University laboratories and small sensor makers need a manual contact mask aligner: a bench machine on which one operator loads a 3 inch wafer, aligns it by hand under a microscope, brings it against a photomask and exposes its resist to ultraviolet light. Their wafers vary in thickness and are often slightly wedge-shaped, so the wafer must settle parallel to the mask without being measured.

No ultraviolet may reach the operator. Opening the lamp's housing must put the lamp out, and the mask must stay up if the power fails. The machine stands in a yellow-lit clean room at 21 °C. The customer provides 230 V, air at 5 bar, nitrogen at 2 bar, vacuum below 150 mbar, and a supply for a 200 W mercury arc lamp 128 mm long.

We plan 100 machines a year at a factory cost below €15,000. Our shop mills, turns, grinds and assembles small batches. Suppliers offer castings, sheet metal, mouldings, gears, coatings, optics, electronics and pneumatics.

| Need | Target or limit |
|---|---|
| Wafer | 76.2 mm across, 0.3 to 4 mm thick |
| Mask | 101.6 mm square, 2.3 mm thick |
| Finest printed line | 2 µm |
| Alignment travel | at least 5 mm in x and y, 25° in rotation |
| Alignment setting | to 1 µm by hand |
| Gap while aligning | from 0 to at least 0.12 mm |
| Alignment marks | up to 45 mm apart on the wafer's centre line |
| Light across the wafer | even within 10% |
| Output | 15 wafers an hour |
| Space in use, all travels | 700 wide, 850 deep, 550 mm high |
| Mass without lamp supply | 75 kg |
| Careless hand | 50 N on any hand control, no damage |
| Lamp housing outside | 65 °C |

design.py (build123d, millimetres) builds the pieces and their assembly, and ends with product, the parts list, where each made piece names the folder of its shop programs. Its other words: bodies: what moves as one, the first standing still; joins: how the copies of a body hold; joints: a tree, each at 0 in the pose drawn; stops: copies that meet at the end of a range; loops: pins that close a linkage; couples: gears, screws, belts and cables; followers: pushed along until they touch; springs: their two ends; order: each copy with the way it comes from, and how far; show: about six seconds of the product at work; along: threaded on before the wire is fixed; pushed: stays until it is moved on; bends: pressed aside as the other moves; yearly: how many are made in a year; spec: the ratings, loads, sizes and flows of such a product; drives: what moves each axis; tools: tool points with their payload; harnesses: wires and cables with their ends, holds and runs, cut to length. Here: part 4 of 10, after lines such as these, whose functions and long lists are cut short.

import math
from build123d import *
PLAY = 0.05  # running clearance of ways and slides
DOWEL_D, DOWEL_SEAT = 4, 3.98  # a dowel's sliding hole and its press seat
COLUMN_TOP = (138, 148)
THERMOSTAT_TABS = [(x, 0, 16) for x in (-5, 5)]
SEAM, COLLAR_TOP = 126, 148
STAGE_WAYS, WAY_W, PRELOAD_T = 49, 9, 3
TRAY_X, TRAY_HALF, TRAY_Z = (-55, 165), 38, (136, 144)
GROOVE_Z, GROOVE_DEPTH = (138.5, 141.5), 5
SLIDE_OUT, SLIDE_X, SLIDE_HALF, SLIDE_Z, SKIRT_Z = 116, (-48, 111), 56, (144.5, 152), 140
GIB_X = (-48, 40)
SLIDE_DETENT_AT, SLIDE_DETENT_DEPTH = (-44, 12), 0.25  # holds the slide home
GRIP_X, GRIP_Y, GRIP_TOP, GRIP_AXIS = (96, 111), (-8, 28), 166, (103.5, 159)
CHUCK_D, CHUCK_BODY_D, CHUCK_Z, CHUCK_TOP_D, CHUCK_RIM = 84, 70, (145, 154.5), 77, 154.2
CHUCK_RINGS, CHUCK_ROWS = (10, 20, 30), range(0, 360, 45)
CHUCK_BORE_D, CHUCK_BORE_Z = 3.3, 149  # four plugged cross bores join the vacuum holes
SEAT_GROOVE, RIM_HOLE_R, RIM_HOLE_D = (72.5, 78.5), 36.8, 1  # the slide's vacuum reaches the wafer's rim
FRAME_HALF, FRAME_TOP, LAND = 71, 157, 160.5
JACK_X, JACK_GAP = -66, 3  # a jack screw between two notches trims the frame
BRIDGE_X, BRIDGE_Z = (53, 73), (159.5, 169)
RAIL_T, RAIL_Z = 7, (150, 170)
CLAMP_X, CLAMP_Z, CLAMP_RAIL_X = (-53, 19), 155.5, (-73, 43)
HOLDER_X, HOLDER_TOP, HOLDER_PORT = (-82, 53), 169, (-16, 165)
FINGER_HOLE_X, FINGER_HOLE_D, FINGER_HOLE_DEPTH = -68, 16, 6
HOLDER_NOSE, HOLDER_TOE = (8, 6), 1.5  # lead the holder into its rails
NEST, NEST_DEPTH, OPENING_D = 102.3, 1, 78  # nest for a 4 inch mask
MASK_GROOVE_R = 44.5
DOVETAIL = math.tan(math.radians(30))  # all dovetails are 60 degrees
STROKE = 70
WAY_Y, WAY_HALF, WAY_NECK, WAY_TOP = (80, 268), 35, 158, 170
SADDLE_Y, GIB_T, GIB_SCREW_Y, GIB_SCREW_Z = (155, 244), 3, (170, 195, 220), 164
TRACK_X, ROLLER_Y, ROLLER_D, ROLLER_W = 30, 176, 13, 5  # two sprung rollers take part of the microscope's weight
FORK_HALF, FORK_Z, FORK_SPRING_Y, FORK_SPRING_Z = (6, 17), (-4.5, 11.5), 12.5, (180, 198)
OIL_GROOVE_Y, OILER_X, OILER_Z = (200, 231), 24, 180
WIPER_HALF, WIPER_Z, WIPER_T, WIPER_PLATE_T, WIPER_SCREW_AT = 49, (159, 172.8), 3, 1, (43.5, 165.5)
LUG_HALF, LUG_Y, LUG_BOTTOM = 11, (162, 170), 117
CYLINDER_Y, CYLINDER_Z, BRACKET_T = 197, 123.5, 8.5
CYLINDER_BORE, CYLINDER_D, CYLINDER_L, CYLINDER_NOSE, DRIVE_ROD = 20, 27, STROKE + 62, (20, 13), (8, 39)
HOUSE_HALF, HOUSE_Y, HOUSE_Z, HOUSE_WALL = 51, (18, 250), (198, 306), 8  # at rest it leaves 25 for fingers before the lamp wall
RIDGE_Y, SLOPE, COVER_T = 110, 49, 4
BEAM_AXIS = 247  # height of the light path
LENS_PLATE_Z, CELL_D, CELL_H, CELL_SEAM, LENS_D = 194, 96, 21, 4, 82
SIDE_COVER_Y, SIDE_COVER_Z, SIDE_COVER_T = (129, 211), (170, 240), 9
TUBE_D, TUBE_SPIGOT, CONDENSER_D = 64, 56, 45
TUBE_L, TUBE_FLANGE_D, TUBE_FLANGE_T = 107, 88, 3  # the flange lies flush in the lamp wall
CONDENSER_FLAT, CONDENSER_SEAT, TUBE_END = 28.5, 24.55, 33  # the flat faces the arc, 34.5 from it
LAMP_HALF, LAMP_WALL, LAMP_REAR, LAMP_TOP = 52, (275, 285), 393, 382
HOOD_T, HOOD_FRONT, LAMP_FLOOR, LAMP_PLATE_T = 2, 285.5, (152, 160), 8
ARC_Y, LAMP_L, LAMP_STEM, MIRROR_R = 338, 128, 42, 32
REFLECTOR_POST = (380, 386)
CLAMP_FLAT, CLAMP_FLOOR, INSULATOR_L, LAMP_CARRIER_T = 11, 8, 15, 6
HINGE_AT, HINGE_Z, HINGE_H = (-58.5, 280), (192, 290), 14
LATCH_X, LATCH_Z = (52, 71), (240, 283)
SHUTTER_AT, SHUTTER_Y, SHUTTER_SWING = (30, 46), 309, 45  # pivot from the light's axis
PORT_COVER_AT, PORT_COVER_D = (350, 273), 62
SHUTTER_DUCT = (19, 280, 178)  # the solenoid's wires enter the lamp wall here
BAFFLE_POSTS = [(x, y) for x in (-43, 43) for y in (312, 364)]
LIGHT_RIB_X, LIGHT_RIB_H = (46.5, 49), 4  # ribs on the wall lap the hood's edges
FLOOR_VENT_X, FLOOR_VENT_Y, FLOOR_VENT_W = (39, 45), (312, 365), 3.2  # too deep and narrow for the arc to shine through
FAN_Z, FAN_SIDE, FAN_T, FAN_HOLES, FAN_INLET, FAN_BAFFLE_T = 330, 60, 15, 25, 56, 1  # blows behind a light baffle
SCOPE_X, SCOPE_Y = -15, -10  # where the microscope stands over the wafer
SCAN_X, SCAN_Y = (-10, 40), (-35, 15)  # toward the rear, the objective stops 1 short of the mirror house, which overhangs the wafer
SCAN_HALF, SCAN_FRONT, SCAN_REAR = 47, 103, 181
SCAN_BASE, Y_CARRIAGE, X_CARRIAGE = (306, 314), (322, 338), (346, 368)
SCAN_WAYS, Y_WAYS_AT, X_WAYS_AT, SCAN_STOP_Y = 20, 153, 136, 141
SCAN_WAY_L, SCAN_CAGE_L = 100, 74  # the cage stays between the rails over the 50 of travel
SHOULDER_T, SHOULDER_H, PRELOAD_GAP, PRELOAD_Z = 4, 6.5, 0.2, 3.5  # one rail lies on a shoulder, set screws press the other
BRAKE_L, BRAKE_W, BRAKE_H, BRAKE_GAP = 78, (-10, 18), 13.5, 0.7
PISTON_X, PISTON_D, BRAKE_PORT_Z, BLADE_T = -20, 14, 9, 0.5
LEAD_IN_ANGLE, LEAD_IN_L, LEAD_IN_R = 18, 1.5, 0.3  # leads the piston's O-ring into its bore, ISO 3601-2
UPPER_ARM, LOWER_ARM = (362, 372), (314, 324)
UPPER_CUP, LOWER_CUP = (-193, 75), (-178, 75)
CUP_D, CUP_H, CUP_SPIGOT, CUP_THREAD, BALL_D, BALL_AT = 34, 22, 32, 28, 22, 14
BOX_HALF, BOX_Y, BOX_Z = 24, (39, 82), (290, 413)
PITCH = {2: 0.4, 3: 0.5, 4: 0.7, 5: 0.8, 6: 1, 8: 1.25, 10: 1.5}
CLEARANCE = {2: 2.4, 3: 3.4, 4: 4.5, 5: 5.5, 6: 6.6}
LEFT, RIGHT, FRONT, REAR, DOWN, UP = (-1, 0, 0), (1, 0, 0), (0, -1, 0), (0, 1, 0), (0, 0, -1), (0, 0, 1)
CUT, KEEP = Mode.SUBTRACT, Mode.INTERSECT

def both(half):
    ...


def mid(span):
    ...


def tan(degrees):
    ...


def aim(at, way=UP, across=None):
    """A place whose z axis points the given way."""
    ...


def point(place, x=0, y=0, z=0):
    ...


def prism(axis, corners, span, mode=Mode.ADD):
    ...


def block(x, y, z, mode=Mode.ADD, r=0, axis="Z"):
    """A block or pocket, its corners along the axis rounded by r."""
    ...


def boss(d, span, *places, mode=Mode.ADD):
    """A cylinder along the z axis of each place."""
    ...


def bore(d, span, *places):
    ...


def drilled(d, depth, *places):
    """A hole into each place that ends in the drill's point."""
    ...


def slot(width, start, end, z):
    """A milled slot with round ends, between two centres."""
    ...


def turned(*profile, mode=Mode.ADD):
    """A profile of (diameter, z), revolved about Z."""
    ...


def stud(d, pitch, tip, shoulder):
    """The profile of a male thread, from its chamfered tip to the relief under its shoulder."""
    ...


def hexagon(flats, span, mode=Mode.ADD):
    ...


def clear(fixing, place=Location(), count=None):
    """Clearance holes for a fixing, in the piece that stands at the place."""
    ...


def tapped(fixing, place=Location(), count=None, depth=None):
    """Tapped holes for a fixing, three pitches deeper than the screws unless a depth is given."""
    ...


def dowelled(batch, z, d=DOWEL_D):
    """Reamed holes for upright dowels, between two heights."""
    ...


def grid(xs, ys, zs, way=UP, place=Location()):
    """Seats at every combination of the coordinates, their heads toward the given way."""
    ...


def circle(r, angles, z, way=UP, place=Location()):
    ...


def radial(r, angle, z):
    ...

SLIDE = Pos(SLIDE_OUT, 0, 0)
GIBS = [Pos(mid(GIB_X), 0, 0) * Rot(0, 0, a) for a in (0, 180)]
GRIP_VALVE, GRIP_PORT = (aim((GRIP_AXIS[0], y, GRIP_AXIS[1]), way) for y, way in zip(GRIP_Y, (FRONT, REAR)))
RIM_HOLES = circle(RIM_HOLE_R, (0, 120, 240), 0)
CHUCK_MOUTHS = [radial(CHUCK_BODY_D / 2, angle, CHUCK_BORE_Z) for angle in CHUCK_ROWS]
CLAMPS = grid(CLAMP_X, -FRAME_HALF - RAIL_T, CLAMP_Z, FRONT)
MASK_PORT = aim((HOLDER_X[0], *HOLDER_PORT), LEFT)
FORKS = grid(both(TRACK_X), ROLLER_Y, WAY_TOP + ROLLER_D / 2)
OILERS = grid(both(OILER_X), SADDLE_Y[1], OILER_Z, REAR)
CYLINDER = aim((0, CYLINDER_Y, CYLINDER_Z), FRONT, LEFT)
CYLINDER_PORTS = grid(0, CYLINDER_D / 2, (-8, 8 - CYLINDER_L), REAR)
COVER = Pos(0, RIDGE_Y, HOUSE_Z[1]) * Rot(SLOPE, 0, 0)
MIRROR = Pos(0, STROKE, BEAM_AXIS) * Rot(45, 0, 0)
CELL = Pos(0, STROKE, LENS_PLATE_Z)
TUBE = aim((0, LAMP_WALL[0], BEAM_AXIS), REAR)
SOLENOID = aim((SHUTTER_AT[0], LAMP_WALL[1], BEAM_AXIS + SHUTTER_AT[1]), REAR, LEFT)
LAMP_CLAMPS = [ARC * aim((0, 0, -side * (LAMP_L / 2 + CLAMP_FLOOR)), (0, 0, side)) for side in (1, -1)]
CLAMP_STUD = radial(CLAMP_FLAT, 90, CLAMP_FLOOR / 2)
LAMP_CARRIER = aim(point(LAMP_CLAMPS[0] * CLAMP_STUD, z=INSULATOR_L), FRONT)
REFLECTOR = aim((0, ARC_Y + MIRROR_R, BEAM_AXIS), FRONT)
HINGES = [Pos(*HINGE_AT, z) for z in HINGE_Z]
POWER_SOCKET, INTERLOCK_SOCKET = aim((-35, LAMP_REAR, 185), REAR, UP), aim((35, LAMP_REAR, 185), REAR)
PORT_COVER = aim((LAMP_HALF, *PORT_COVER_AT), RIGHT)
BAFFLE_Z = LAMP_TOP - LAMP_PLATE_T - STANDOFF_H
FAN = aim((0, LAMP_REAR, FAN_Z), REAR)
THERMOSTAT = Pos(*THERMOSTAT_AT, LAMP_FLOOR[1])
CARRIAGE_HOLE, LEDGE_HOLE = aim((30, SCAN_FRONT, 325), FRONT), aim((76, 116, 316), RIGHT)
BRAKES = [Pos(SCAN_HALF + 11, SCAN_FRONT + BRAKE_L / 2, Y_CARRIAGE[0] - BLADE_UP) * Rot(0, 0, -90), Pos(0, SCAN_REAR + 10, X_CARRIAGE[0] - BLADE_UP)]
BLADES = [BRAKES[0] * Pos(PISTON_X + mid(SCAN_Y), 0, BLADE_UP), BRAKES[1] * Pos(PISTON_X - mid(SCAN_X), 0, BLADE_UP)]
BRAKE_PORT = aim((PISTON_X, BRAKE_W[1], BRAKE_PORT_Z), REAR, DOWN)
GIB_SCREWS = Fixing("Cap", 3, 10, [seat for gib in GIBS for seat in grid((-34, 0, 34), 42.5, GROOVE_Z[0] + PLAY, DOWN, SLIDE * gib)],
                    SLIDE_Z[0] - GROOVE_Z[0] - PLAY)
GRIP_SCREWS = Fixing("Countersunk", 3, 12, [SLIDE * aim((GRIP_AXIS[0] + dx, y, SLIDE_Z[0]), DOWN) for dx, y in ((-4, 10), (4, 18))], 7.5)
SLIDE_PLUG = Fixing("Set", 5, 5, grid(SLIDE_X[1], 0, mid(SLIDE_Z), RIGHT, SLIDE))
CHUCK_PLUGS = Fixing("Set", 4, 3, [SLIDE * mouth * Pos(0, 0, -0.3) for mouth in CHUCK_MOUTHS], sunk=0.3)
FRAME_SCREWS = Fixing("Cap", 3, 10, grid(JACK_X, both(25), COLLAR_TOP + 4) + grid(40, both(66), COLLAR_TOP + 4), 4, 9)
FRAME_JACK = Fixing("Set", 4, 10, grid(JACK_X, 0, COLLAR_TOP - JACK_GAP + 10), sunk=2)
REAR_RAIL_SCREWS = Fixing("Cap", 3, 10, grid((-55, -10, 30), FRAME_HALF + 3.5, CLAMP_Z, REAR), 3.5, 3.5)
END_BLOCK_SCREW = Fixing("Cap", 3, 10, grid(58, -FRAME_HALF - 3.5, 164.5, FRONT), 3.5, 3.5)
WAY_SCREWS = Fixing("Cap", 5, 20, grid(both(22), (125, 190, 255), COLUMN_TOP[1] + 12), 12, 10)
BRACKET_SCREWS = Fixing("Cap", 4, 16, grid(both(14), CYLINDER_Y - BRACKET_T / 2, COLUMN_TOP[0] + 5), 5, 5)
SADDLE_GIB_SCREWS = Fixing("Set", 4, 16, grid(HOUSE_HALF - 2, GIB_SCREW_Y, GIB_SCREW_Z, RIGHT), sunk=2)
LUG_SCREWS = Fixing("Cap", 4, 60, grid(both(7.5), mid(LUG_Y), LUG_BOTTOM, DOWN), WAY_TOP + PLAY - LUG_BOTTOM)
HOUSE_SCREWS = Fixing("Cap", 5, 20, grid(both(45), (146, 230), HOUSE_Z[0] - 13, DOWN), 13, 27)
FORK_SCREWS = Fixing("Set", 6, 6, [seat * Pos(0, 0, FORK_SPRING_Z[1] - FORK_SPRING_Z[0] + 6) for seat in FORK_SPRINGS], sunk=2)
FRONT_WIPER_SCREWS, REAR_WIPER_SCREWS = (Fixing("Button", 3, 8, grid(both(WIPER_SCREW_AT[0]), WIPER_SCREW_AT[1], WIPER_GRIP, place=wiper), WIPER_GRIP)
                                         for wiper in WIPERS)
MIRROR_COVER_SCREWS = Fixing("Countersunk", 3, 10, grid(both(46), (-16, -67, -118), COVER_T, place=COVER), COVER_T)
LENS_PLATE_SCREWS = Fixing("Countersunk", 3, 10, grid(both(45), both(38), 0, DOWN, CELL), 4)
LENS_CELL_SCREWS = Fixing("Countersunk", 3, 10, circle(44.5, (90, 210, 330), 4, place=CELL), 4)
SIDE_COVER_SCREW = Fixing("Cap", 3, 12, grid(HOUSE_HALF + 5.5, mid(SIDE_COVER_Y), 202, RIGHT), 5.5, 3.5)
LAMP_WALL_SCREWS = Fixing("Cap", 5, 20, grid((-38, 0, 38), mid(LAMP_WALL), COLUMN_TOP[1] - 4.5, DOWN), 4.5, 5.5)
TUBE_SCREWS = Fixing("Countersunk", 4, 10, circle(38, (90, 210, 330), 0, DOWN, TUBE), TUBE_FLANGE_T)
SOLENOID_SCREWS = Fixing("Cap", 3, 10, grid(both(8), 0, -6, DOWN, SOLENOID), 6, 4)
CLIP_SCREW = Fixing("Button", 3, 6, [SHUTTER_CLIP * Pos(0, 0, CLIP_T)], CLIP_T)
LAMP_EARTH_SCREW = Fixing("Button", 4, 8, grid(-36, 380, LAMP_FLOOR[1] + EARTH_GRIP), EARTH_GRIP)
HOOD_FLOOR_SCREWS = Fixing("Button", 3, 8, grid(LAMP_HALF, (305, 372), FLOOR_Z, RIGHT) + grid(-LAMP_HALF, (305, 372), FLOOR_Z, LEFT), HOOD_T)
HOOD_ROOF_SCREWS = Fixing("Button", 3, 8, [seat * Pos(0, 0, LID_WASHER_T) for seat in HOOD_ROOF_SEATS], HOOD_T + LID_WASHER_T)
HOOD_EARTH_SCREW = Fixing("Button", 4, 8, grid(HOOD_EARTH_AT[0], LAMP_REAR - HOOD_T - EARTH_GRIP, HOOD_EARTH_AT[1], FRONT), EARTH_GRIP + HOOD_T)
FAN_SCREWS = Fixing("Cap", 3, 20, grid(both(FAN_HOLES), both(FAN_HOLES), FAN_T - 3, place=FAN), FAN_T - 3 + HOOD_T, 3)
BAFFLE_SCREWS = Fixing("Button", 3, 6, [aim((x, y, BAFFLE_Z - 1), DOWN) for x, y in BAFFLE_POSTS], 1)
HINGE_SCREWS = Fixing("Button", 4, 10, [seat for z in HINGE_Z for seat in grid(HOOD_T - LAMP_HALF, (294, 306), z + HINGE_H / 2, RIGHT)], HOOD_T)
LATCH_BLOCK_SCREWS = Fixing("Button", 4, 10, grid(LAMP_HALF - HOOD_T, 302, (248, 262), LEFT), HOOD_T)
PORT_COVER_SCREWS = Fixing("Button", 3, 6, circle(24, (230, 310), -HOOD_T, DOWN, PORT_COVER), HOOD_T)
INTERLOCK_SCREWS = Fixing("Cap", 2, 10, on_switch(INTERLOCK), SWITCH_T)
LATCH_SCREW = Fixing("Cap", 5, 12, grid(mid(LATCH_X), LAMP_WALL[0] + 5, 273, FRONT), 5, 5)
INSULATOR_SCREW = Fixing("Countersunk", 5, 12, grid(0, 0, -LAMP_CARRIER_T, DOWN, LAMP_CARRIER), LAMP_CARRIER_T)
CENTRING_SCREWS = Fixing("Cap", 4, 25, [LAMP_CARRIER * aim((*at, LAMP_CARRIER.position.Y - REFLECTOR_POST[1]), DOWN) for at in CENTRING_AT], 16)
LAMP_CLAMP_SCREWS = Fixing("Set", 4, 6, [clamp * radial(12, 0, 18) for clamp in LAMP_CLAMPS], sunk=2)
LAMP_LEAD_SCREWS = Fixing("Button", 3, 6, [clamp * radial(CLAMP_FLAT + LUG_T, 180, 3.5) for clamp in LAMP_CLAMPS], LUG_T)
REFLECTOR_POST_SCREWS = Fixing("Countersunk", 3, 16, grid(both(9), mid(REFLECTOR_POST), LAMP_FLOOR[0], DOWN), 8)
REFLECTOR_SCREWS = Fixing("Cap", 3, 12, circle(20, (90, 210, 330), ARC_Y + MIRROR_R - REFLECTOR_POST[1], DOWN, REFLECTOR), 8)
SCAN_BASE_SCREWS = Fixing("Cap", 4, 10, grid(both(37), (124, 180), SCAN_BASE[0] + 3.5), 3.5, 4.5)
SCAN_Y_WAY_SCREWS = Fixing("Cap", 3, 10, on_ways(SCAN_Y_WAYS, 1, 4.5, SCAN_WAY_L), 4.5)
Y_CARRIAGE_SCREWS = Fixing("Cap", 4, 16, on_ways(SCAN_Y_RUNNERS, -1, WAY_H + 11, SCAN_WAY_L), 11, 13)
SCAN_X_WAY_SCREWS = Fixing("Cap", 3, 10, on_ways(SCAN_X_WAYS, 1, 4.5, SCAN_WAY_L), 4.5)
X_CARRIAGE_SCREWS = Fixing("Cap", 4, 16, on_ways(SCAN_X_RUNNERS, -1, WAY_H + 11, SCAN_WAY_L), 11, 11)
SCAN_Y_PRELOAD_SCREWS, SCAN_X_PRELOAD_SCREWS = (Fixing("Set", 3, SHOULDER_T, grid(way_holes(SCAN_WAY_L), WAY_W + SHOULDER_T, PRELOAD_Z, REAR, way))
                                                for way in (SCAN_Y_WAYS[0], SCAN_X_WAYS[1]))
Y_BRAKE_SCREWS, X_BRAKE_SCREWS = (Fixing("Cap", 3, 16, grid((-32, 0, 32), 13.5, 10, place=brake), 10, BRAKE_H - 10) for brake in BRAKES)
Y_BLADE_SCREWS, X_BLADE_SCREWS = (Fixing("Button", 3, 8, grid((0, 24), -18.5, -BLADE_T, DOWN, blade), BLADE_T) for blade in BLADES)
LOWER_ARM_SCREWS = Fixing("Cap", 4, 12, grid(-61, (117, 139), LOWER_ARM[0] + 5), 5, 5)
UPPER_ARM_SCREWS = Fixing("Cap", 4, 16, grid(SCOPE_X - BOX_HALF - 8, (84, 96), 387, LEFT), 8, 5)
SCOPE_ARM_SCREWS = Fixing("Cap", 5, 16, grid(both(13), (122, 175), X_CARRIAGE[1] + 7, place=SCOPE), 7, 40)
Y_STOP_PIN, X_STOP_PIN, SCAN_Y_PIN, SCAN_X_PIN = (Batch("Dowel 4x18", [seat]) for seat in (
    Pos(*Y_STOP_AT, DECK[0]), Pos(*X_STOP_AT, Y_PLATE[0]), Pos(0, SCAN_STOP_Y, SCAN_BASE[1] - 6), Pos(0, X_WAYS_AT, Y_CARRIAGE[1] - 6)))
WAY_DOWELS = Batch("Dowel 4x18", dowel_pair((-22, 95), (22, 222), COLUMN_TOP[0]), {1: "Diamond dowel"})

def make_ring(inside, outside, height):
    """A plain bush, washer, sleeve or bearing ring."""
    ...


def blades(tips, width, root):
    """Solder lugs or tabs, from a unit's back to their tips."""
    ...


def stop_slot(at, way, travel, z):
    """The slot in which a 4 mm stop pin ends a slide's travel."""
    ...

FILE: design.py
def make_transport_slide():
    seat = mid(SEAT_GROOVE) / 2
    with BuildPart() as slide:
        block(SLIDE_X, both(SLIDE_HALF), (SKIRT_Z, SLIDE_Z[1]), r=2)
        chamfer(slide.edges().group_by(Axis.Z)[-1], 0.5)
        block(SLIDE_X, both(SLIDE_HALF - 3), (SKIRT_Z, SLIDE_Z[0]), CUT)
        bore(CHUCK_BODY_D + 0.6, SLIDE_Z)
        bore(4, (seat, SLIDE_X[1]), radial(0, 0, mid(SLIDE_Z)))  # vacuum from the grip to the chuck's seat
        bore(2, (mid(SLIDE_Z), SLIDE_Z[1]), Pos(seat, 0), Pos(GRIP_AXIS[0], 0))
        with Locations((0, 0, SLIDE_Z[1] - 0.5)):
            add(make_ring(*SEAT_GROOVE, 0.5), mode=CUT)
        bore(1.5, (0, 1.5), Pos(*SLIDE_DETENT_AT, SLIDE_Z[0]))
        tapped(SLIDE_PLUG, SLIDE, depth=9)
        tapped(GIB_SCREWS, SLIDE)
        clear(GRIP_SCREWS, SLIDE)
    return slide.part


def make_slide_gib():
    low, high, flank, tongue = GROOVE_Z[0] + PLAY, GROOVE_Z[1] - PLAY, TRAY_HALF + PLAY, TRAY_HALF - GROOVE_DEPTH + 0.3
    with BuildPart() as gib:
        prism("X", [(tongue, low), (47, low), (47, SLIDE_Z[0]), (flank, SLIDE_Z[0]), (flank, high), (tongue, high)], both((GIB_X[1] - GIB_X[0]) / 2))
        clear(GIB_SCREWS, SLIDE * GIBS[0], 3)
    return gib.part


def make_finger_grip():
    with BuildPart() as grip:
        block(GRIP_X, GRIP_Y, (SLIDE_Z[1], GRIP_TOP))
        chamfer(grip.edges().group_by(Axis.Z)[-1], 0.8)
        bore(3, (GRIP_Y[0] - GRIP_Y[1], 0), GRIP_VALVE)
        bore(8, (-12, 0), GRIP_VALVE)
        bore(5, (-6, 0), GRIP_PORT)
        bore(2, (SLIDE_Z[1], GRIP_AXIS[1]), Pos(GRIP_AXIS[0], 0))
        bore(5.5, (0, 0.8), Pos(GRIP_AXIS[0], 0, SLIDE_Z[1]))  # for an O-ring
        tapped(GRIP_SCREWS, SLIDE)
    return grip.part


def make_grip_valve():
    """Pressed, it lets the vacuum from its nose to its side, and so holds the wafer while the slide is pushed."""
    with BuildPart() as valve:
        turned((0, -12), (5, -12), (5, -5), (8, -5), (8, 0), (11, 0), (11, 3, 0.6), (5.05, 3), (5.05, -3), (0, -3))
    return valve.part


def make_grip_button():
    with BuildPart() as button:
        turned((0, -1.5), (5, -1.5), (5, 5, 0.6), (0, 5))
    return button.part


def make_chuck():
    """Wafer chuck for 76.2 mm wafers: one piece, lapped on both faces."""
    low, top = CHUCK_Z
    with BuildPart() as chuck:
        turned((0, low), (CHUCK_BODY_D - 2, low), (CHUCK_BODY_D, low + 1), (CHUCK_BODY_D, SLIDE_Z[1]), (CHUCK_D, SLIDE_Z[1]), (CHUCK_D, CHUCK_RIM - 0.5),
               (CHUCK_D - 1, CHUCK_RIM), (CHUCK_TOP_D + 0.6, CHUCK_RIM), (CHUCK_TOP_D, top), (0, top))
        bore(CHUCK_BORE_D, (-CHUCK_BODY_D, 0), *CHUCK_MOUTHS[:4])
        tapped(CHUCK_PLUGS, SLIDE, depth=4)
        bore(0.8, (CHUCK_BORE_Z, top), *[hole for r in CHUCK_RINGS for hole in circle(r, CHUCK_ROWS, 0)])
        bore(2, (low, CHUCK_BORE_Z), Pos(CHUCK_RINGS[0], 0))
        bore(RIM_HOLE_D, CHUCK_Z, *RIM_HOLES)
    return chuck.part


def make_top_frame():
    """Two ground lands carry the mask holder; the slide passes under the bridge."""
    with BuildPart() as frame:
        block((-72, BRIDGE_X[1]), both(FRAME_HALF), (COLLAR_TOP, LAND))
        block(BRIDGE_X, both(FRAME_HALF), BRIDGE_Z)
        block((-56, BRIDGE_X[1] + 10), both(60), (COLLAR_TOP, BRIDGE_Z[0]), CUT, r=4)
        block((-80, BRIDGE_X[0]), both(60), (FRAME_TOP, LAND), CUT, r=4.5)
        block((-80, -56), both(16), (COLLAR_TOP, COLLAR_TOP + JACK_GAP), CUT)
        clear(FRAME_SCREWS)
        tapped(FRAME_JACK)
        tapped(REAR_RAIL_SCREWS)
        tapped(END_BLOCK_SCREW)
        bore(5, (-RAIL_T - 16, 0), *CLAMPS)
    return frame.part


def holder_edge(z):
    """Half the mask holder's width at that height."""
    return FRAME_HALF - (z - LAND - 1) * DOVETAIL


def make_rear_rail():
    with BuildPart() as rail:
        prism("X", [(FRAME_HALF, RAIL_Z[0]), (FRAME_HALF + RAIL_T, RAIL_Z[0]), (FRAME_HALF + RAIL_T, RAIL_Z[1]), (holder_edge(HOLDER_TOP), RAIL_Z[1]),
                    (holder_edge(HOLDER_TOP), HOLDER_TOP), (FRAME_HALF, LAND + 1)], (CLAMP_RAIL_X[0], BRIDGE_X[0] - 0.5))
        clear(REAR_RAIL_SCREWS)
    return rail.part


def make_clamp_rail():
    """Rocks on its heel, so that the knobs draw its lip onto the holder."""
    heel, relief = RAIL_Z[0] + 2, LAND + 0.3
    section = [(FRAME_HALF, RAIL_Z[0]), (FRAME_HALF + RAIL_T, RAIL_Z[0]), (FRAME_HALF + RAIL_T, RAIL_Z[1]), (holder_edge(HOLDER_TOP), RAIL_Z[1]),
               (holder_edge(HOLDER_TOP), HOLDER_TOP), (holder_edge(relief), relief), (holder_edge(relief), heel), (FRAME_HALF, heel)]
    with BuildPart() as rail:
        prism("X", [(-y, z) for y, z in section], CLAMP_RAIL_X)
        bore(5.2, (-RAIL_T, 0), *CLAMPS)
    return rail.part


def make_end_block():
    with BuildPart() as end:
        block((CLAMP_RAIL_X[1] + 1, BRIDGE_X[1]), (-FRAME_HALF - RAIL_T, -FRAME_HALF), RAIL_Z)
        chamfer(end.edges().group_by(Axis.Y)[0], 0.4)
        clear(END_BLOCK_SCREW)
    return end.part


def make_clamp_screw():
    with BuildPart() as screw:
        turned((0, -15), *stud(5, PITCH[5], -15, 0), (13.05, 0), (13.05, 19.5), (12, 20), (0, 20))
    return screw.part


def make_clamp_grip():
    with BuildPart() as grip:
        turned((13, 1), (18, 1), (19, 1.5), (19, 18.5), (17, 19.5), (13, 19.5))  # knurled
    return grip.part


def make_mask_holder():
    floor, groove, nose = LAND + NEST_DEPTH, MASK_GROOVE_R, HOLDER_X[1]
    half = [(FRAME_HALF - 0.03, LAND), (FRAME_HALF - 0.03, LAND + 1), (holder_edge(HOLDER_TOP) - 0.03, HOLDER_TOP)]
    feed = -math.sqrt(groove**2 - HOLDER_PORT[0] ** 2)
    with BuildPart() as holder:
        prism("X", half + [(-y, z) for y, z in reversed(half)], HOLDER_X)
        for side in (1, -1):
            prism("Z", [(nose - HOLDER_NOSE[0], side * FRAME_HALF), (nose, side * FRAME_HALF), (nose, side * (FRAME_HALF - HOLDER_NOSE[1]))],
                  (LAND, HOLDER_TOP), CUT)
        prism("Y", [(nose - HOLDER_TOE, LAND), (nose, LAND), (nose, LAND + HOLDER_TOE)], both(FRAME_HALF), CUT)
        block(both(NEST / 2), both(NEST / 2), (LAND, floor), CUT)  # mask nest 101.6
        bore(3, (LAND, floor), *grid(both(NEST / 2 - 1), both(NEST / 2), 0))
        turned((0, LAND), (OPENING_D, LAND), (OPENING_D, HOLDER_TOP - 4), (OPENING_D + 8, HOLDER_TOP), (0, HOLDER_TOP), mode=CUT)
        with Locations((0, 0, floor)):
            add(make_ring(2 * groove - 2.5, 2 * groove + 2.5, 0.5), mode=CUT)  # vacuum groove
        bore(4, (HOLDER_X[0] - feed - 1.5, 0), MASK_PORT)
        bore(5, (-6, 0), MASK_PORT)
        bore(1.5, (floor, HOLDER_PORT[1]), Pos(feed, HOLDER_PORT[0]))
        bore(FINGER_HOLE_D, (HOLDER_TOP - FINGER_HOLE_DEPTH, HOLDER_TOP), Pos(FINGER_HOLE_X, 0))
    return holder.part


# Mirror house and its way


def make_dovetail_way():
    half = [(WAY_HALF, COLUMN_TOP[1]), (WAY_HALF, WAY_NECK), (WAY_HALF - (WAY_TOP - WAY_NECK) * DOVETAIL, WAY_NECK), (WAY_HALF - DOVETAIL, WAY_TOP - 1),
            (WAY_HALF - DOVETAIL, WAY_TOP)]
    with BuildPart() as way:
        prism("Y", half + [(-x, z) for x, z in reversed(half)], WAY_Y)
        block(both(LUG_HALF + 4.5), (LUG_Y[0] - STROKE, LUG_Y[1]), (COLUMN_TOP[1], WAY_TOP), CUT, r=4.5)  # its ends stop the drive lug
        clear(WAY_SCREWS)
        dowelled(WAY_DOWELS, (COLUMN_TOP[1], WAY_NECK))
    return way.part


def way_flank(z):
    """Where the saddle's left flank, and the gib's face, lie at that height."""
    return WAY_HALF + PLAY - (WAY_TOP - z) * DOVETAIL


def make_saddle():
    sole, roof = WAY_NECK + 0.5, WAY_TOP + PLAY
    with BuildPart() as saddle:
        prism("X", [(SADDLE_Y[0], sole), (SADDLE_Y[1], sole), (SADDLE_Y[1], HOUSE_Z[0]), (140, HOUSE_Z[0]), (140, LENS_PLATE_Z - 0.5), (92, LENS_PLATE_Z - 0.5),
                    (92, 173), (SADDLE_Y[0], 173)], both(HOUSE_HALF))
        bore(CELL_D + 2, (-CELL_H, 0), CELL)
        prism("Y", [(-way_flank(sole), sole), (way_flank(sole) + GIB_T, sole), (way_flank(roof) + GIB_T, roof), (-way_flank(roof), roof)], SADDLE_Y, CUT)
        for x in both(TRACK_X):  # the rollers' pockets
            block([x + u for u in both(FORK_HALF[0] + PLAY)], [ROLLER_Y + v for v in both(FORK_HALF[1] + PLAY)], (roof + 1.5, HOUSE_Z[0]), CUT, r=4.5)
            slot(ROLLER_W + 2, (x, ROLLER_Y - 5), (x, ROLLER_Y + 5), (roof, roof + 1.5))
        for x in both(OILER_X):  # ways for clean-room grease
            slot(4.5, *[(x, y) for y in OIL_GROOVE_Y], (roof, roof + 0.8))
            bore(2, (roof, OILER_Z), Pos(x, OIL_GROOVE_Y[1]))
        bore(3, (OIL_GROOVE_Y[1] - SADDLE_Y[1] - 2, 0), *OILERS)
        bore(6, (-7, 0), *OILERS)
        for fixing in (FRONT_WIPER_SCREWS, REAR_WIPER_SCREWS, SADDLE_GIB_SCREWS, LUG_SCREWS):
            tapped(fixing)
        clear(HOUSE_SCREWS)
    return saddle.part


def make_saddle_gib():
    low, high = WAY_NECK + 1, WAY_TOP - 0.5
    with BuildPart() as gib:
        prism("Y", [(way_flank(low), low), (way_flank(low) + GIB_T - 0.1, low), (way_flank(high) + GIB_T - 0.1, high), (way_flank(high), high)], SADDLE_Y)
        bore(CLEARANCE[4], (-SADDLE_GIB_SCREWS.length, 0), *SADDLE_GIB_SCREWS.seats)
    return gib.part


def make_roller_fork():
    """From the roller's axle. Two springs press it onto the way"""
    with BuildPart() as fork:
        block(both(FORK_HALF[0]), both(FORK_HALF[1]), FORK_Z, r=5)
        slot(ROLLER_W + 0.4, (0, -6), (0, 6), FORK_Z)
        bore(6, (FORK_SPRING_Z[0] - FORKS[0].position.Z, FORK_Z[1]), *grid(0, both(FORK_SPRING_Y), 0))
        bore(DOWEL_SEAT, both(FORK_HALF[0]), aim((0, 0, 0), RIGHT))
    return fork.part


def make_oiler():
    with BuildPart() as oiler:
        boss(6, (-5, 0))
        hexagon(7, (0, 3))
        turned((0, 3), (5, 3), (2.4, 1.5), (0, 1.9), mode=CUT)
    return oiler.part


def make_wiper(gap=0, thickness=WIPER_T):
    """Lies round the way's dovetail"""
    low, top = WIPER_Z
    half = [(way_flank(WAY_TOP + gap) + gap, WAY_TOP + gap), (way_flank(low) + gap, low), (WIPER_HALF, low, 1), (WIPER_HALF, top, 1)]
    with BuildPart() as wiper:
        prism("Z", half + [(-x, *rest) for x, *rest in reversed(half)], (0, thickness))
        bore(CLEARANCE[3], (0, thickness), *grid(both(WIPER_SCREW_AT[0]), WIPER_SCREW_AT[1], 0))
    return wiper.part


def make_wiper_plate():
    return make_wiper(0.5, WIPER_PLATE_T)

def make_drive_lug():
    with BuildPart() as lug:
        block(both(LUG_HALF), LUG_Y, (LUG_BOTTOM, WAY_TOP + PLAY))
        bore(DRIVE_ROD[0] + 0.5, LUG_Y, aim((0, 0, CYLINDER_Z), REAR))
        clear(LUG_SCREWS)
    return lug.part


def make_cylinder_bracket():
    with BuildPart() as bracket:
        block(both(19), (CYLINDER_Z - COLUMN_TOP[0], 15), (0, BRACKET_T))
        bore(CYLINDER_NOSE[0] + 0.2, (0, BRACKET_T))  # the nose nut clamps the cylinder with its ports down
        tapped(BRACKET_SCREWS, CYLINDER)
    return bracket.part


def make_drive_cylinder():
    end, cover, barrel, gland = -CYLINDER_L, 16, CYLINDER_BORE + 1.4, DRIVE_ROD[0] + 0.1
    with BuildPart() as body:
        turned((0, end), (CYLINDER_D, end), (CYLINDER_D, end + cover), (barrel, end + cover), (barrel, -cover), (CYLINDER_D, -cover), (CYLINDER_D, 0),
               (CYLINDER_NOSE[0], 0), CYLINDER_NOSE, (gland, CYLINDER_NOSE[1]), (gland, -cover), (CYLINDER_BORE, -cover), (CYLINDER_BORE, end + cover),
               (0, end + cover))
        bore(5, (-5, 0), *CYLINDER_PORTS)
    return body.part


def make_drive_rod():
    low, high, piston = 16.1 - CYLINDER_L, -16.1 - STROKE, CYLINDER_BORE - 0.1
    with BuildPart() as rod:
        turned((0, low), (piston, low), (piston, high), (DRIVE_ROD[0], high), DRIVE_ROD, (0, DRIVE_ROD[1]))
    return rod.part


def make_throttle():
    """One-way exhaust throttle with a barb at its side."""
    with BuildPart() as throttle:
        turned((0, -4), (5, -4), (5, 0), (9, 0), (9, 14), (3, 14), (3, 18), (6, 18), (6, 22), (0, 22))
        boss(2.8, (0, 12), aim((0, 0, 7), RIGHT))
    return throttle.part


def make_drive_regulator():
    """Lowers the pressure that runs the mirror house forward; its barb stands like the throttle's."""
    with BuildPart() as regulator:
        turned((0, -4), (5, -4), (5, 0), (9, 0), (9, 14), (11, 14), (11, 24), (7, 24), (7, 30), (0, 30))
        boss(2.8, (0, 12), aim((0, 0, 7), RIGHT))
    return regulator.part


def house_room(front):
    """The cored inside of the mirror house"""
    with BuildPart() as room:
        block(both(HOUSE_HALF - HOUSE_WALL), (front, HOUSE_Y[1] - HOUSE_WALL), (HOUSE_Z[0] + HOUSE_WALL, HOUSE_Z[1] - HOUSE_WALL))
        fillet([edge for edge in room.edges() if edge.center().Y > front + 1], 5)
    return room.part


def make_mirror_house():
    (front, rear), (low, top), wall = HOUSE_Y, HOUSE_Z, HOUSE_WALL
    with BuildPart() as house:
        prism("X", [(front, low), (rear, low), (rear, top), (RIDGE_Y, top), (front, top - (RIDGE_Y - front) * tan(SLOPE))], both(HOUSE_HALF))
        add(house_room(front), mode=CUT)
        bore(LENS_D - 2, (low, low + wall + 5), Pos(0, STROKE))
        bore(TUBE_D + 1, (-wall, 0), aim((0, rear, BEAM_AXIS), REAR))
        block((HOUSE_HALF - wall, HOUSE_HALF), (140, 200), (213, 233), CUT, r=5, axis="X")  # cleaning hatch
        for fixing in (HOUSE_SCREWS, FORK_SCREWS, MIRROR_COVER_SCREWS, LENS_PLATE_SCREWS, SIDE_COVER_SCREW, SCAN_BASE_SCREWS):
            tapped(fixing)
    return house.part


def make_mirror_cover():
    """Closes the slope; a pad on its back holds the mirror at 45 degrees."""
    length = (RIDGE_Y - HOUSE_Y[0]) / math.cos(math.radians(SLOPE))
    pad = [point(COVER.inverse() * MIRROR, 0, s, 3)[1:] for s in both(30)]
    with BuildPart() as cover:
        block(both(HOUSE_HALF), (1.1 - length, -0.5), (0, COVER_T))
        chamfer(cover.edges().filter_by(Axis.X).group_by(Axis.Z)[-1], COVER_T - 0.5)
        prism("X", [*pad, (pad[1][0], 1), (pad[0][0], 1)], both(25))
        clear(MIRROR_COVER_SCREWS, COVER)
    return cover.part


def make_side_cover():
    with BuildPart() as cover:
        block((HOUSE_HALF, HOUSE_HALF + SIDE_COVER_T), SIDE_COVER_Y, SIDE_COVER_Z, r=3, axis="X")
        chamfer(cover.edges().group_by(Axis.X)[-1], 1.5)
        block((HOUSE_HALF - 2, HOUSE_HALF), (140.2, 199.8), (213.2, 232.8), r=5, axis="X")  # spigot in the hatch
        clear(SIDE_COVER_SCREW)
    return cover.part


def make_lens_plate():
    thickness = (0, HOUSE_Z[0] - LENS_PLATE_Z)
    with BuildPart() as plate:
        block(both(HOUSE_HALF), both(STROKE - HOUSE_Y[0]), thickness, r=1)
        bore(LENS_D - 3, thickness)
        clear(LENS_CELL_SCREWS, CELL)
        clear(LENS_PLATE_SCREWS, CELL)
    return plate.part


def make_lens_cell():
    with BuildPart() as cell:
        turned((LENS_D - 3, -CELL_H), (CELL_D - 2, -CELL_H), (CELL_D, 1 - CELL_H), (CELL_D, 0), (LENS_D + 0.2, 0), (LENS_D + 0.2, 2 - CELL_H),
               (LENS_D - 3, 2 - CELL_H))
        with Locations((0, 0, CELL_SEAM - CELL_H)):
            add(make_ring(CELL_D - 1, CELL_D + 1, 1), mode=CUT)
        tapped(LENS_CELL_SCREWS, CELL)
    return cell.part


def make_lens_spacer():
    """Holds the front lens down by its rim."""
    rim = 5 - CELL_H
    with BuildPart() as spacer:
        turned((LENS_D, rim), (LENS_D, 0), (LENS_D - 3, 0), (LENS_D - 3, rim + 0.3))
    return spacer.part


def make_condenser_ring():
    """A threaded ring with two spanner slots, that holds the lens by the rim of its flat."""
    outside, inside = CONDENSER_D + 2, CONDENSER_D - 4
    with BuildPart() as ring:
        turned((outside, 0), (outside, 4), (inside, 4), (inside, 0))
        block(both(outside), both(1), (3, 4), CUT)
    return ring.part


def make_light_tube():
    """From the lamp wall's front face, z toward the lamp. The mirror house telescopes over it."""
    low, high = (CONDENSER_FLAT + z for z in both(1))
    with BuildPart() as tube:
        turned((TUBE_D - 6, -TUBE_L), (TUBE_D - 2, -TUBE_L), (TUBE_D, 1 - TUBE_L), (TUBE_D, 0), (TUBE_FLANGE_D, 0),
               (TUBE_FLANGE_D, TUBE_FLANGE_T), (TUBE_SPIGOT - PLAY, TUBE_FLANGE_T),
               (TUBE_SPIGOT - PLAY, TUBE_END - 1), (TUBE_SPIGOT - 2, TUBE_END), (CONDENSER_D + 2, TUBE_END), (CONDENSER_D + 2, high),
               (CONDENSER_D + 2.4, high), (CONDENSER_D + 2.4, low), (CONDENSER_D + 0.2, low), (CONDENSER_D + 0.2, CONDENSER_SEAT),
               (CONDENSER_D - 3, CONDENSER_SEAT), (CONDENSER_D - 3, 20), (50, 16), (50, -12), (TUBE_D - 6, -16))
        clear(TUBE_SCREWS, TUBE)
    return tube.part


# Lamp house


def make_lamp_wall():
    with BuildPart() as wall:
        block(both(LAMP_HALF), LAMP_WALL, (COLUMN_TOP[1], LAMP_TOP))
        block((0, LATCH_X[1]), LAMP_WALL, LATCH_Z, r=2, axis="Y")
        for z in HINGE_Z:
            block((HINGE_AT[0] - 6, 0), LAMP_WALL, (z - 8, z + HINGE_H + 8), r=1, axis="Y")
            block((HINGE_AT[0] - 6, -LAMP_HALF), LAMP_WALL, (z, z + HINGE_H + 0.2), CUT)
        for side in (1, -1):
            block([side * x for x in LIGHT_RIB_X], (LAMP_WALL[1], LAMP_WALL[1] + LIGHT_RIB_H), (LAMP_FLOOR[1] + 1, LAMP_TOP - LAMP_PLATE_T - 1))
        bore(4.98, (-8, HINGE_H + 8), *HINGES)
        bore(TUBE_SPIGOT, (0, 10), TUBE)
        bore(TUBE_FLANGE_D + 0.5, (0, TUBE_FLANGE_T), TUBE)
        bore(6, (COLUMN_TOP[1] - SHUTTER_DUCT[2], 0), Pos(*SHUTTER_DUCT))
        bore(10, (-3.5, 5), aim(SHUTTER_DUCT, REAR))
        for fixing in (LAMP_WALL_SCREWS, TUBE_SCREWS, CLIP_SCREW):
            tapped(fixing)
        clear(SOLENOID_SCREWS)
        clear(LATCH_SCREW)
    return wall.part


def make_lamp_hood():
    outer, inner, rear = LAMP_HALF, LAMP_HALF - HOOD_T, (LAMP_REAR - HOOD_T, LAMP_REAR)
    with BuildPart() as hood:
        prism("Z", [(-outer, HOOD_FRONT), (-inner, HOOD_FRONT), (-inner, rear[0], HOOD_T), (inner, rear[0], HOOD_T), (inner, HOOD_FRONT), (outer, HOOD_FRONT),
                    (outer, rear[1], 2 * HOOD_T), (-outer, rear[1], 2 * HOOD_T)], (LAMP_FLOOR[0], LAMP_TOP))
        for fixing in (HOOD_FLOOR_SCREWS, HOOD_ROOF_SCREWS, HINGE_SCREWS, LATCH_BLOCK_SCREWS, PORT_COVER_SCREWS, HOOD_EARTH_SCREW, FAN_SCREWS):
            clear(fixing)
        bore(FAN_INLET, (-HOOD_T, 0), FAN)
        bore(4, (4, 8), *REFLECTOR_SCREWS.seats, *CENTRING_SCREWS.seats)  # lamp and reflector are set from behind
        bore(20.2, (-HOOD_T, 0), POWER_SOCKET)
        bore(16.2, (-HOOD_T, 0), INTERLOCK_SOCKET)
        bore(30, (-HOOD_T, 0), PORT_COVER)  # port for a light sensor
    return hood.part


def make_port_cover():
    with BuildPart() as cover:
        boss(PORT_COVER_D, (0, 4))
        tapped(PORT_COVER_SCREWS, PORT_COVER)
    return cover.part


def lamp_plate(z):
    prism("Z", [(HOOD_T - LAMP_HALF, HOOD_FRONT), (LAMP_HALF - HOOD_T, HOOD_FRONT), (LAMP_HALF - HOOD_T, LAMP_REAR - HOOD_T, 3),
                (HOOD_T - LAMP_HALF, LAMP_REAR - HOOD_T, 3)], z)


def make_lamp_floor():
    with BuildPart() as floor:
        lamp_plate(LAMP_FLOOR)
        for x in [side * x for side in (1, -1) for x in FLOOR_VENT_X]:
            slot(FLOOR_VENT_W, *[(x, y) for y in FLOOR_VENT_Y], LAMP_FLOOR)
        bore(4, (-LAMP_PLATE_T, 0), THERMOSTAT)
        tapped(HOOD_FLOOR_SCREWS)
        tapped(INTERLOCK_SCREWS)
        tapped(LAMP_EARTH_SCREW, depth=LAMP_PLATE_T)
        clear(REFLECTOR_POST_SCREWS)
    return floor.part


def make_lamp_roof():
    height = (LAMP_TOP - LAMP_PLATE_T, LAMP_TOP)
    with BuildPart() as roof:
        lamp_plate(height)
        block(both(35), (297, 372), height, CUT, r=3)
        block(both(38), (294, 380), (height[0], LAMP_TOP - HOOD_T), CUT, r=6)
        tapped(HOOD_ROOF_SCREWS)
        bore(3, (0, 7), *[Pos(x, y, height[0]) for x, y in BAFFLE_POSTS])
    return roof.part


def make_lamp_baffle():
    """Hangs under the roof's opening: warm air passes round it, light doesn't."""
    front, rear, lip = 290, 386, 9
    with BuildPart() as baffle:
        prism("X", [(front, lip), (front, -1, 2), (rear, -1, 2), (rear, lip), (rear - 1, lip), (rear - 1, 0, 1), (front + 1, 0, 1), (front + 1, lip)], both(47))
        clear(BAFFLE_SCREWS, Pos(0, 0, BAFFLE_Z))
    return baffle.part


def make_fan():
    with BuildPart() as fan:
        block(both(FAN_SIDE / 2), both(FAN_SIDE / 2), (0, FAN_T), r=4)
        with BuildSketch():
            for r in (28, 22.5, 17):
                Circle(r)
                Circle(r - 4, mode=CUT)
            Rectangle(FAN_SIDE, 3, mode=CUT)
            Rectangle(3, FAN_SIDE, mode=CUT)
        extrude(amount=FAN_T, mode=CUT)
        add(make_ring(26, FAN_INLET, FAN_T - 2), mode=CUT)
        clear(FAN_SCREWS, FAN)
    return fan.part


def make_fan_baffle():
    """Keeps the arc's light from the fan"""
    with BuildPart() as baffle:
        block(both(40), (-31, 44), (0, FAN_BAFFLE_T), r=3)
        bore(CLEARANCE[3], (0, FAN_BAFFLE_T), *grid(both(FAN_HOLES), both(FAN_HOLES), 0))
    return baffle.part


def make_thermostat():
    with BuildPart() as case:
        turned((0, -6), (4, -6), (4, 0), (16, 0), (16, 11, 1), (0, 11))
        hexagon(17, (0, 3))
        blades(THERMOSTAT_TABS, 2.8, 11)
    return case.part


def make_hinge_block():
    side = -LAMP_HALF - HINGE_AT[0]
    with BuildPart() as hinge:
        prism("Z", [(-9, -12), (-5, -12), (-5, -4.5, 2), (5.5, -4.5, 5), (5.5, 5, 3), (side, 7), (side, 32), (-5.5, 32), (-9, 5)],
              (0, HINGE_H))  # its heel stops the door
        bore(5 + PLAY, (0, HINGE_H))
        tapped(HINGE_SCREWS, HINGES[0], 2, depth=12)
    return hinge.part


def make_latch_block():
    with BuildPart() as latch:
        block(LATCH_X, (LAMP_WALL[1], 310), LATCH_Z, r=2, axis="Y")
        tapped(LATCH_BLOCK_SCREWS)
        tapped(LATCH_SCREW)
    return latch.part


def make_lamp():
    half = [(2, -LAMP_STEM), (8, -LAMP_STEM), (8, -15), (18, -7, 8)]
    with BuildPart() as lamp:
        turned(*half, *[(c[0], -c[1], *c[2:]) for c in reversed(half)])
        Sphere(7, mode=CUT)
    return lamp.part


def make_electrode():
    """One of the lamp's two metal bases, with its tungsten rod"""
    with BuildPart() as electrode:
        turned((0, -LAMP_L / 2), (12, -LAMP_L / 2), (12, -LAMP_STEM), (2, -LAMP_STEM), (2, -4), (0.6, -1.1), (0, -1.1))
    return electrode.part


def make_lamp_clamp():
    """Grips a lamp cap, cools it and takes its lead."""
    with BuildPart() as clamp:
        turned((0, 0), (26, 0), (26, CLAMP_FLOOR), (17, CLAMP_FLOOR), (17, 10), (26, 10), (26, 11.5), (17, 11.5), (17, 13.5), (26, 13.5), (26, 22),
               (12.1, 22), (12.1, CLAMP_FLOOR), (0, CLAMP_FLOOR))
        block((-13, -CLAMP_FLAT), both(8), (0, CLAMP_FLOOR), CUT)
        block(both(8), (CLAMP_FLAT, 13), (0, 22), CUT)
        bore(5, (-8.5, 0), CLAMP_STUD)
        tapped(LAMP_CLAMP_SCREWS, LAMP_CLAMPS[0], 1, depth=10)
        tapped(LAMP_LEAD_SCREWS, LAMP_CLAMPS[0], 1)
    return clamp.part


def make_insulator():
    with BuildPart() as insulator:
        turned((5, 0), (20, 0), (20, 4), (15, 5), (15, 10), (20, 11), (20, INSULATOR_L), (5, INSULATOR_L), (5, INSULATOR_L + 6), (0, INSULATOR_L + 6), (0, 7),
               (5, 7))
    return insulator.part


def make_lamp_carrier():
    """Carries the insulator and the lamp; springs hold it off the post against the heads of the centring screws"""
    with BuildPart() as carrier:
        prism("Z", [(-21, -14, 3), (21, -14, 3), (21, 0, 6), (5, 24, 5), (-5, 24, 5), (-21, 0, 6)], (-LAMP_CARRIER_T, 0))
        clear(INSULATOR_SCREW, LAMP_CARRIER)
        tapped(CENTRING_SCREWS, LAMP_CARRIER)
    return carrier.part


def make_reflector_cell():
    """From the mirror's vertex, z toward the lamp. Three screws rock it on its nose."""
    nose = ARC_Y + MIRROR_R - REFLECTOR_POST[0]
    with BuildPart() as cell:
        turned((0, nose), (4, nose), (10, nose + 2), (50, nose + 2), (50, 3), (45.2, 3), (45.2, -3), (0, -3))
        tapped(REFLECTOR_SCREWS, REFLECTOR)
    return cell.part


def make_reflector_post():
    with BuildPart() as post:
        prism("Y", [(-23, LAMP_FLOOR[1]), (23, LAMP_FLOOR[1]), (23, BEAM_AXIS + 27, 10), (-23, BEAM_AXIS + 27, 10)], REFLECTOR_POST)
        clear(REFLECTOR_SCREWS)
        clear(CENTRING_SCREWS)
        tapped(REFLECTOR_POST_SCREWS)
    return post.part


def make_solenoid():
    with BuildPart() as case:
        turned((0, 0), (25, 0), (25, 14, 1), (6.05, 14), (6.05, 11), (10.1, 11), (10.1, 6), (0, 6))
        tapped(SOLENOID_SCREWS, SOLENOID)
    return case.part


def make_solenoid_shaft():
    seat = SHUTTER_Y - LAMP_WALL[1]
    with BuildPart() as shaft:
        turned((0, 6.05), (10, 6.05), (10, 10.95), (6, 10.95), (6, seat), (4, seat), (4, seat + 5), (0, seat + 5))
        block((1.6, 3), both(2), (seat, seat + 5), CUT)
    return shaft.part


def make_shutter_blade():
    x, y = SHUTTER_AT
    with BuildPart() as blade:
        with BuildSketch():
            with Locations((x, -y)):
                Circle(25)
            with Locations((x / 2, -y / 2)):
                SlotCenterToCenter(math.hypot(x, y), 11, rotation=math.degrees(math.atan2(-y, x)))
            with BuildSketch(mode=CUT):
                Circle(2.1)
                split(bisect_by=Plane.YZ.offset(1.7), keep=Keep.BOTTOM)
        extrude(amount=0.8)
    return blade.part


# Manipulator


def shoulders(middle):
    """Across a pair of scan ways: the wall for the preload screws, and the shoulder that locates the other rail."""
    back = SCAN_WAYS + WAY_W
    return (middle - back - SHOULDER_T, middle - back - PRELOAD_GAP), (middle + back, middle + back + SHOULDER_T)


def make_scan_base():
    (low, top), anvil, rear = SCAN_BASE, BRAKES[0].position.Z, Y_WAYS_AT + SCAN_WAY_L / 2
    with BuildPart() as base:
        prism("Z", [(SCAN_HALF, SCAN_FRONT), (SCAN_HALF, rear), (-SCAN_HALF, rear), (-SCAN_HALF, 148, 4), (-72, 148, 2), (-72, SCAN_FRONT, 2)], SCAN_BASE)
        prism("Y", [(SCAN_HALF, low), (HOUSE_HALF, low), (HOUSE_HALF, low + 4), (76, low + 4), (76, anvil), (SCAN_HALF + 1, anvil), (SCAN_HALF + 1, top),
                    (SCAN_HALF, top)], (SCAN_FRONT, SCAN_REAR))
        for x in shoulders(0):
            block(x, (SCAN_FRONT, rear), (top, top + SHOULDER_H))
        tapped(SCAN_Y_PRELOAD_SCREWS)
        drilled(2.5, 4, LEDGE_HOLE)
        dowelled(SCAN_Y_PIN, SCAN_BASE, DOWEL_SEAT)
        clear(SCAN_BASE_SCREWS)
        for fixing in (SCAN_Y_WAY_SCREWS, LOWER_ARM_SCREWS):
            tapped(fixing, depth=top - low)
        tapped(Y_BRAKE_SCREWS)
    return base.part


def make_y_carriage():
    low, skirt = Y_CARRIAGE[0], SCAN_BASE[1] + 1
    with BuildPart() as carriage:
        block(both(SCAN_HALF), (SCAN_FRONT, SCAN_REAR), (skirt, Y_CARRIAGE[1]))
        block(both(BRAKE_L / 2), (SCAN_REAR, SCAN_REAR + BRAKE_W[1] - BRAKE_W[0]), (low, BRAKES[1].position.Z))
        half = [(SCAN_HALF, SCAN_REAR - 1), (SCAN_HALF, SCAN_REAR), (BRAKE_L / 2, SCAN_REAR, 4.5), (BRAKE_L / 2, SCAN_REAR + 6)]
        prism("Z", half + [(-x, *rest) for x, *rest in reversed(half)], Y_CARRIAGE)
        block(both(SCAN_WAYS + WAY_W + SHOULDER_T + 1), (SCAN_FRONT, SCAN_REAR), (skirt, low), CUT)
        block((0, SCAN_HALF), (120, SCAN_REAR), (skirt, low), CUT)
        for y in shoulders(X_WAYS_AT):
            block(both(SCAN_HALF), y, (Y_CARRIAGE[1], Y_CARRIAGE[1] + SHOULDER_H))
        tapped(SCAN_X_PRELOAD_SCREWS)
        bore(CLEARANCE[3], (0, 20), *SCAN_Y_PRELOAD_SCREWS.seats[:3])  # for the keys that set the preload and then clamp the rail
        bore(CLEARANCE[3], (0, 40), *SCAN_Y_WAY_SCREWS.seats[:4])
        stop_slot((0, SCAN_STOP_Y), REAR, SCAN_Y, (low, low + 5))
        drilled(2.5, 4, CARRIAGE_HOLE)
        dowelled(SCAN_X_PIN, (Y_CARRIAGE[1] - 8, Y_CARRIAGE[1]), DOWEL_SEAT)
        clear(Y_CARRIAGE_SCREWS)
        for fixing in (SCAN_X_WAY_SCREWS, Y_BLADE_SCREWS, X_BRAKE_SCREWS):
            tapped(fixing)
    return carriage.part


def make_x_carriage():
    with BuildPart() as carriage:
        block((SCOPE_X - 49, SCOPE_X + 49), (SCAN_FRONT, SCAN_REAR - 2), X_CARRIAGE)
        chamfer(carriage.edges().group_by(Axis.Z)[-1], 1)
        stop_slot((0, X_WAYS_AT), RIGHT, SCAN_X, (X_CARRIAGE[0], X_CARRIAGE[0] + 5))
        bore(CLEARANCE[3], (0, 40), *SCAN_X_WAY_SCREWS.seats[5:])  # for the key that clamps the preloaded rail
        clear(X_CARRIAGE_SCREWS)
        tapped(X_BLADE_SCREWS)
        tapped(SCOPE_ARM_SCREWS)
    return carriage.part


def make_brake_block():
    """Its piston bends the thin blade by 0.1 and pinches it on the ledge beneath."""
    mouth, throat = PISTON_D + 2 * LEAD_IN_L * tan(LEAD_IN_ANGLE), BRAKE_GAP + LEAD_IN_L
    with BuildPart() as cylinder:
        turned((0, 0), (mouth + 1, 0), (mouth + 1, BRAKE_GAP), (mouth, BRAKE_GAP, LEAD_IN_R), (PISTON_D, throat, LEAD_IN_R), (PISTON_D, BRAKE_H - 2.5),
               (0, BRAKE_H - 2.5))
    with BuildPart() as brake:
        block(both(BRAKE_L / 2), BRAKE_W, (0, BRAKE_H))
        chamfer(brake.edges().group_by(Axis.Z)[-1], 0.8)
        block(both(BRAKE_L / 2), (BRAKE_W[0], 9), (0, BRAKE_GAP), CUT)
        block((0, BRAKE_L / 2), (BRAKE_W[0], 9), (0, 9), CUT)
        add(Pos(PISTON_X, 0) * cylinder.part, mode=CUT)
        bore(5, (-6, 0), BRAKE_PORT)
        bore(2.5, (-BRAKE_W[1], 0), BRAKE_PORT)
        clear(Y_BRAKE_SCREWS, BRAKES[0])
    return brake.part


def make_brake_piston():
    d = PISTON_D - PLAY
    with BuildPart() as piston:
        turned((0, 0), (d, 0), (d, 2.5), (11.5, 2.5), (11.5, 4.5), (d, 4.5), (d, 6), (d - 1, 6.5), (5, 6.5), (5, 10), (0, 10))
    return piston.part


def make_brake_blade():
    with BuildPart() as blade:
        block(both(32), (-25, 8), (-BLADE_T, 0), r=2)
        clear(Y_BLADE_SCREWS, BLADES[0])
    return blade.part


def make_elbow():
    with BuildPart() as elbow:
        turned((0, -4), (5, -4), (5, 4), (10.5, 4), (10.5, 17.25, 2), (0, 17.25))
        hexagon(8, (0, 4))
        boss(10, (0, 18.5), aim((0, 0, 12), RIGHT))
    return elbow.part


def make_upper_arm():
    (x, y), root = UPPER_CUP, SCOPE_X - BOX_HALF
    with BuildPart() as arm:
        prism("Z", [(root, 78), (root, 102), (root - 13, 102), (x - 20, y + 20, 4), (x - 20, y - 20, 4), (x + 30, y - 20), (root - 35, 78)], UPPER_ARM)
        block((root - 13, root), (78, 102), (UPPER_ARM[0], 392))
        bore(CUP_SPIGOT, UPPER_ARM, Pos(x, y))
        clear(UPPER_ARM_SCREWS)
    return arm.part


def make_lower_arm():
    (x, y), root = LOWER_CUP, -SCAN_HALF - 3
    with BuildPart() as arm:
        prism("Z", [(root, 108), (root, 148), (root - 25, 148), (x + 5, y + 20), (x - 20, y + 20, 4), (x - 20, y - 20, 4), (x + 15, y - 20), (root - 22, 108)],
              LOWER_ARM)
        bore(CUP_SPIGOT, LOWER_ARM, Pos(x, y))
        clear(LOWER_ARM_SCREWS)
    return arm.part


def ball_seat():
    with Locations((0, 0, BALL_AT)):
        Sphere(BALL_D / 2 + PLAY, mode=CUT)
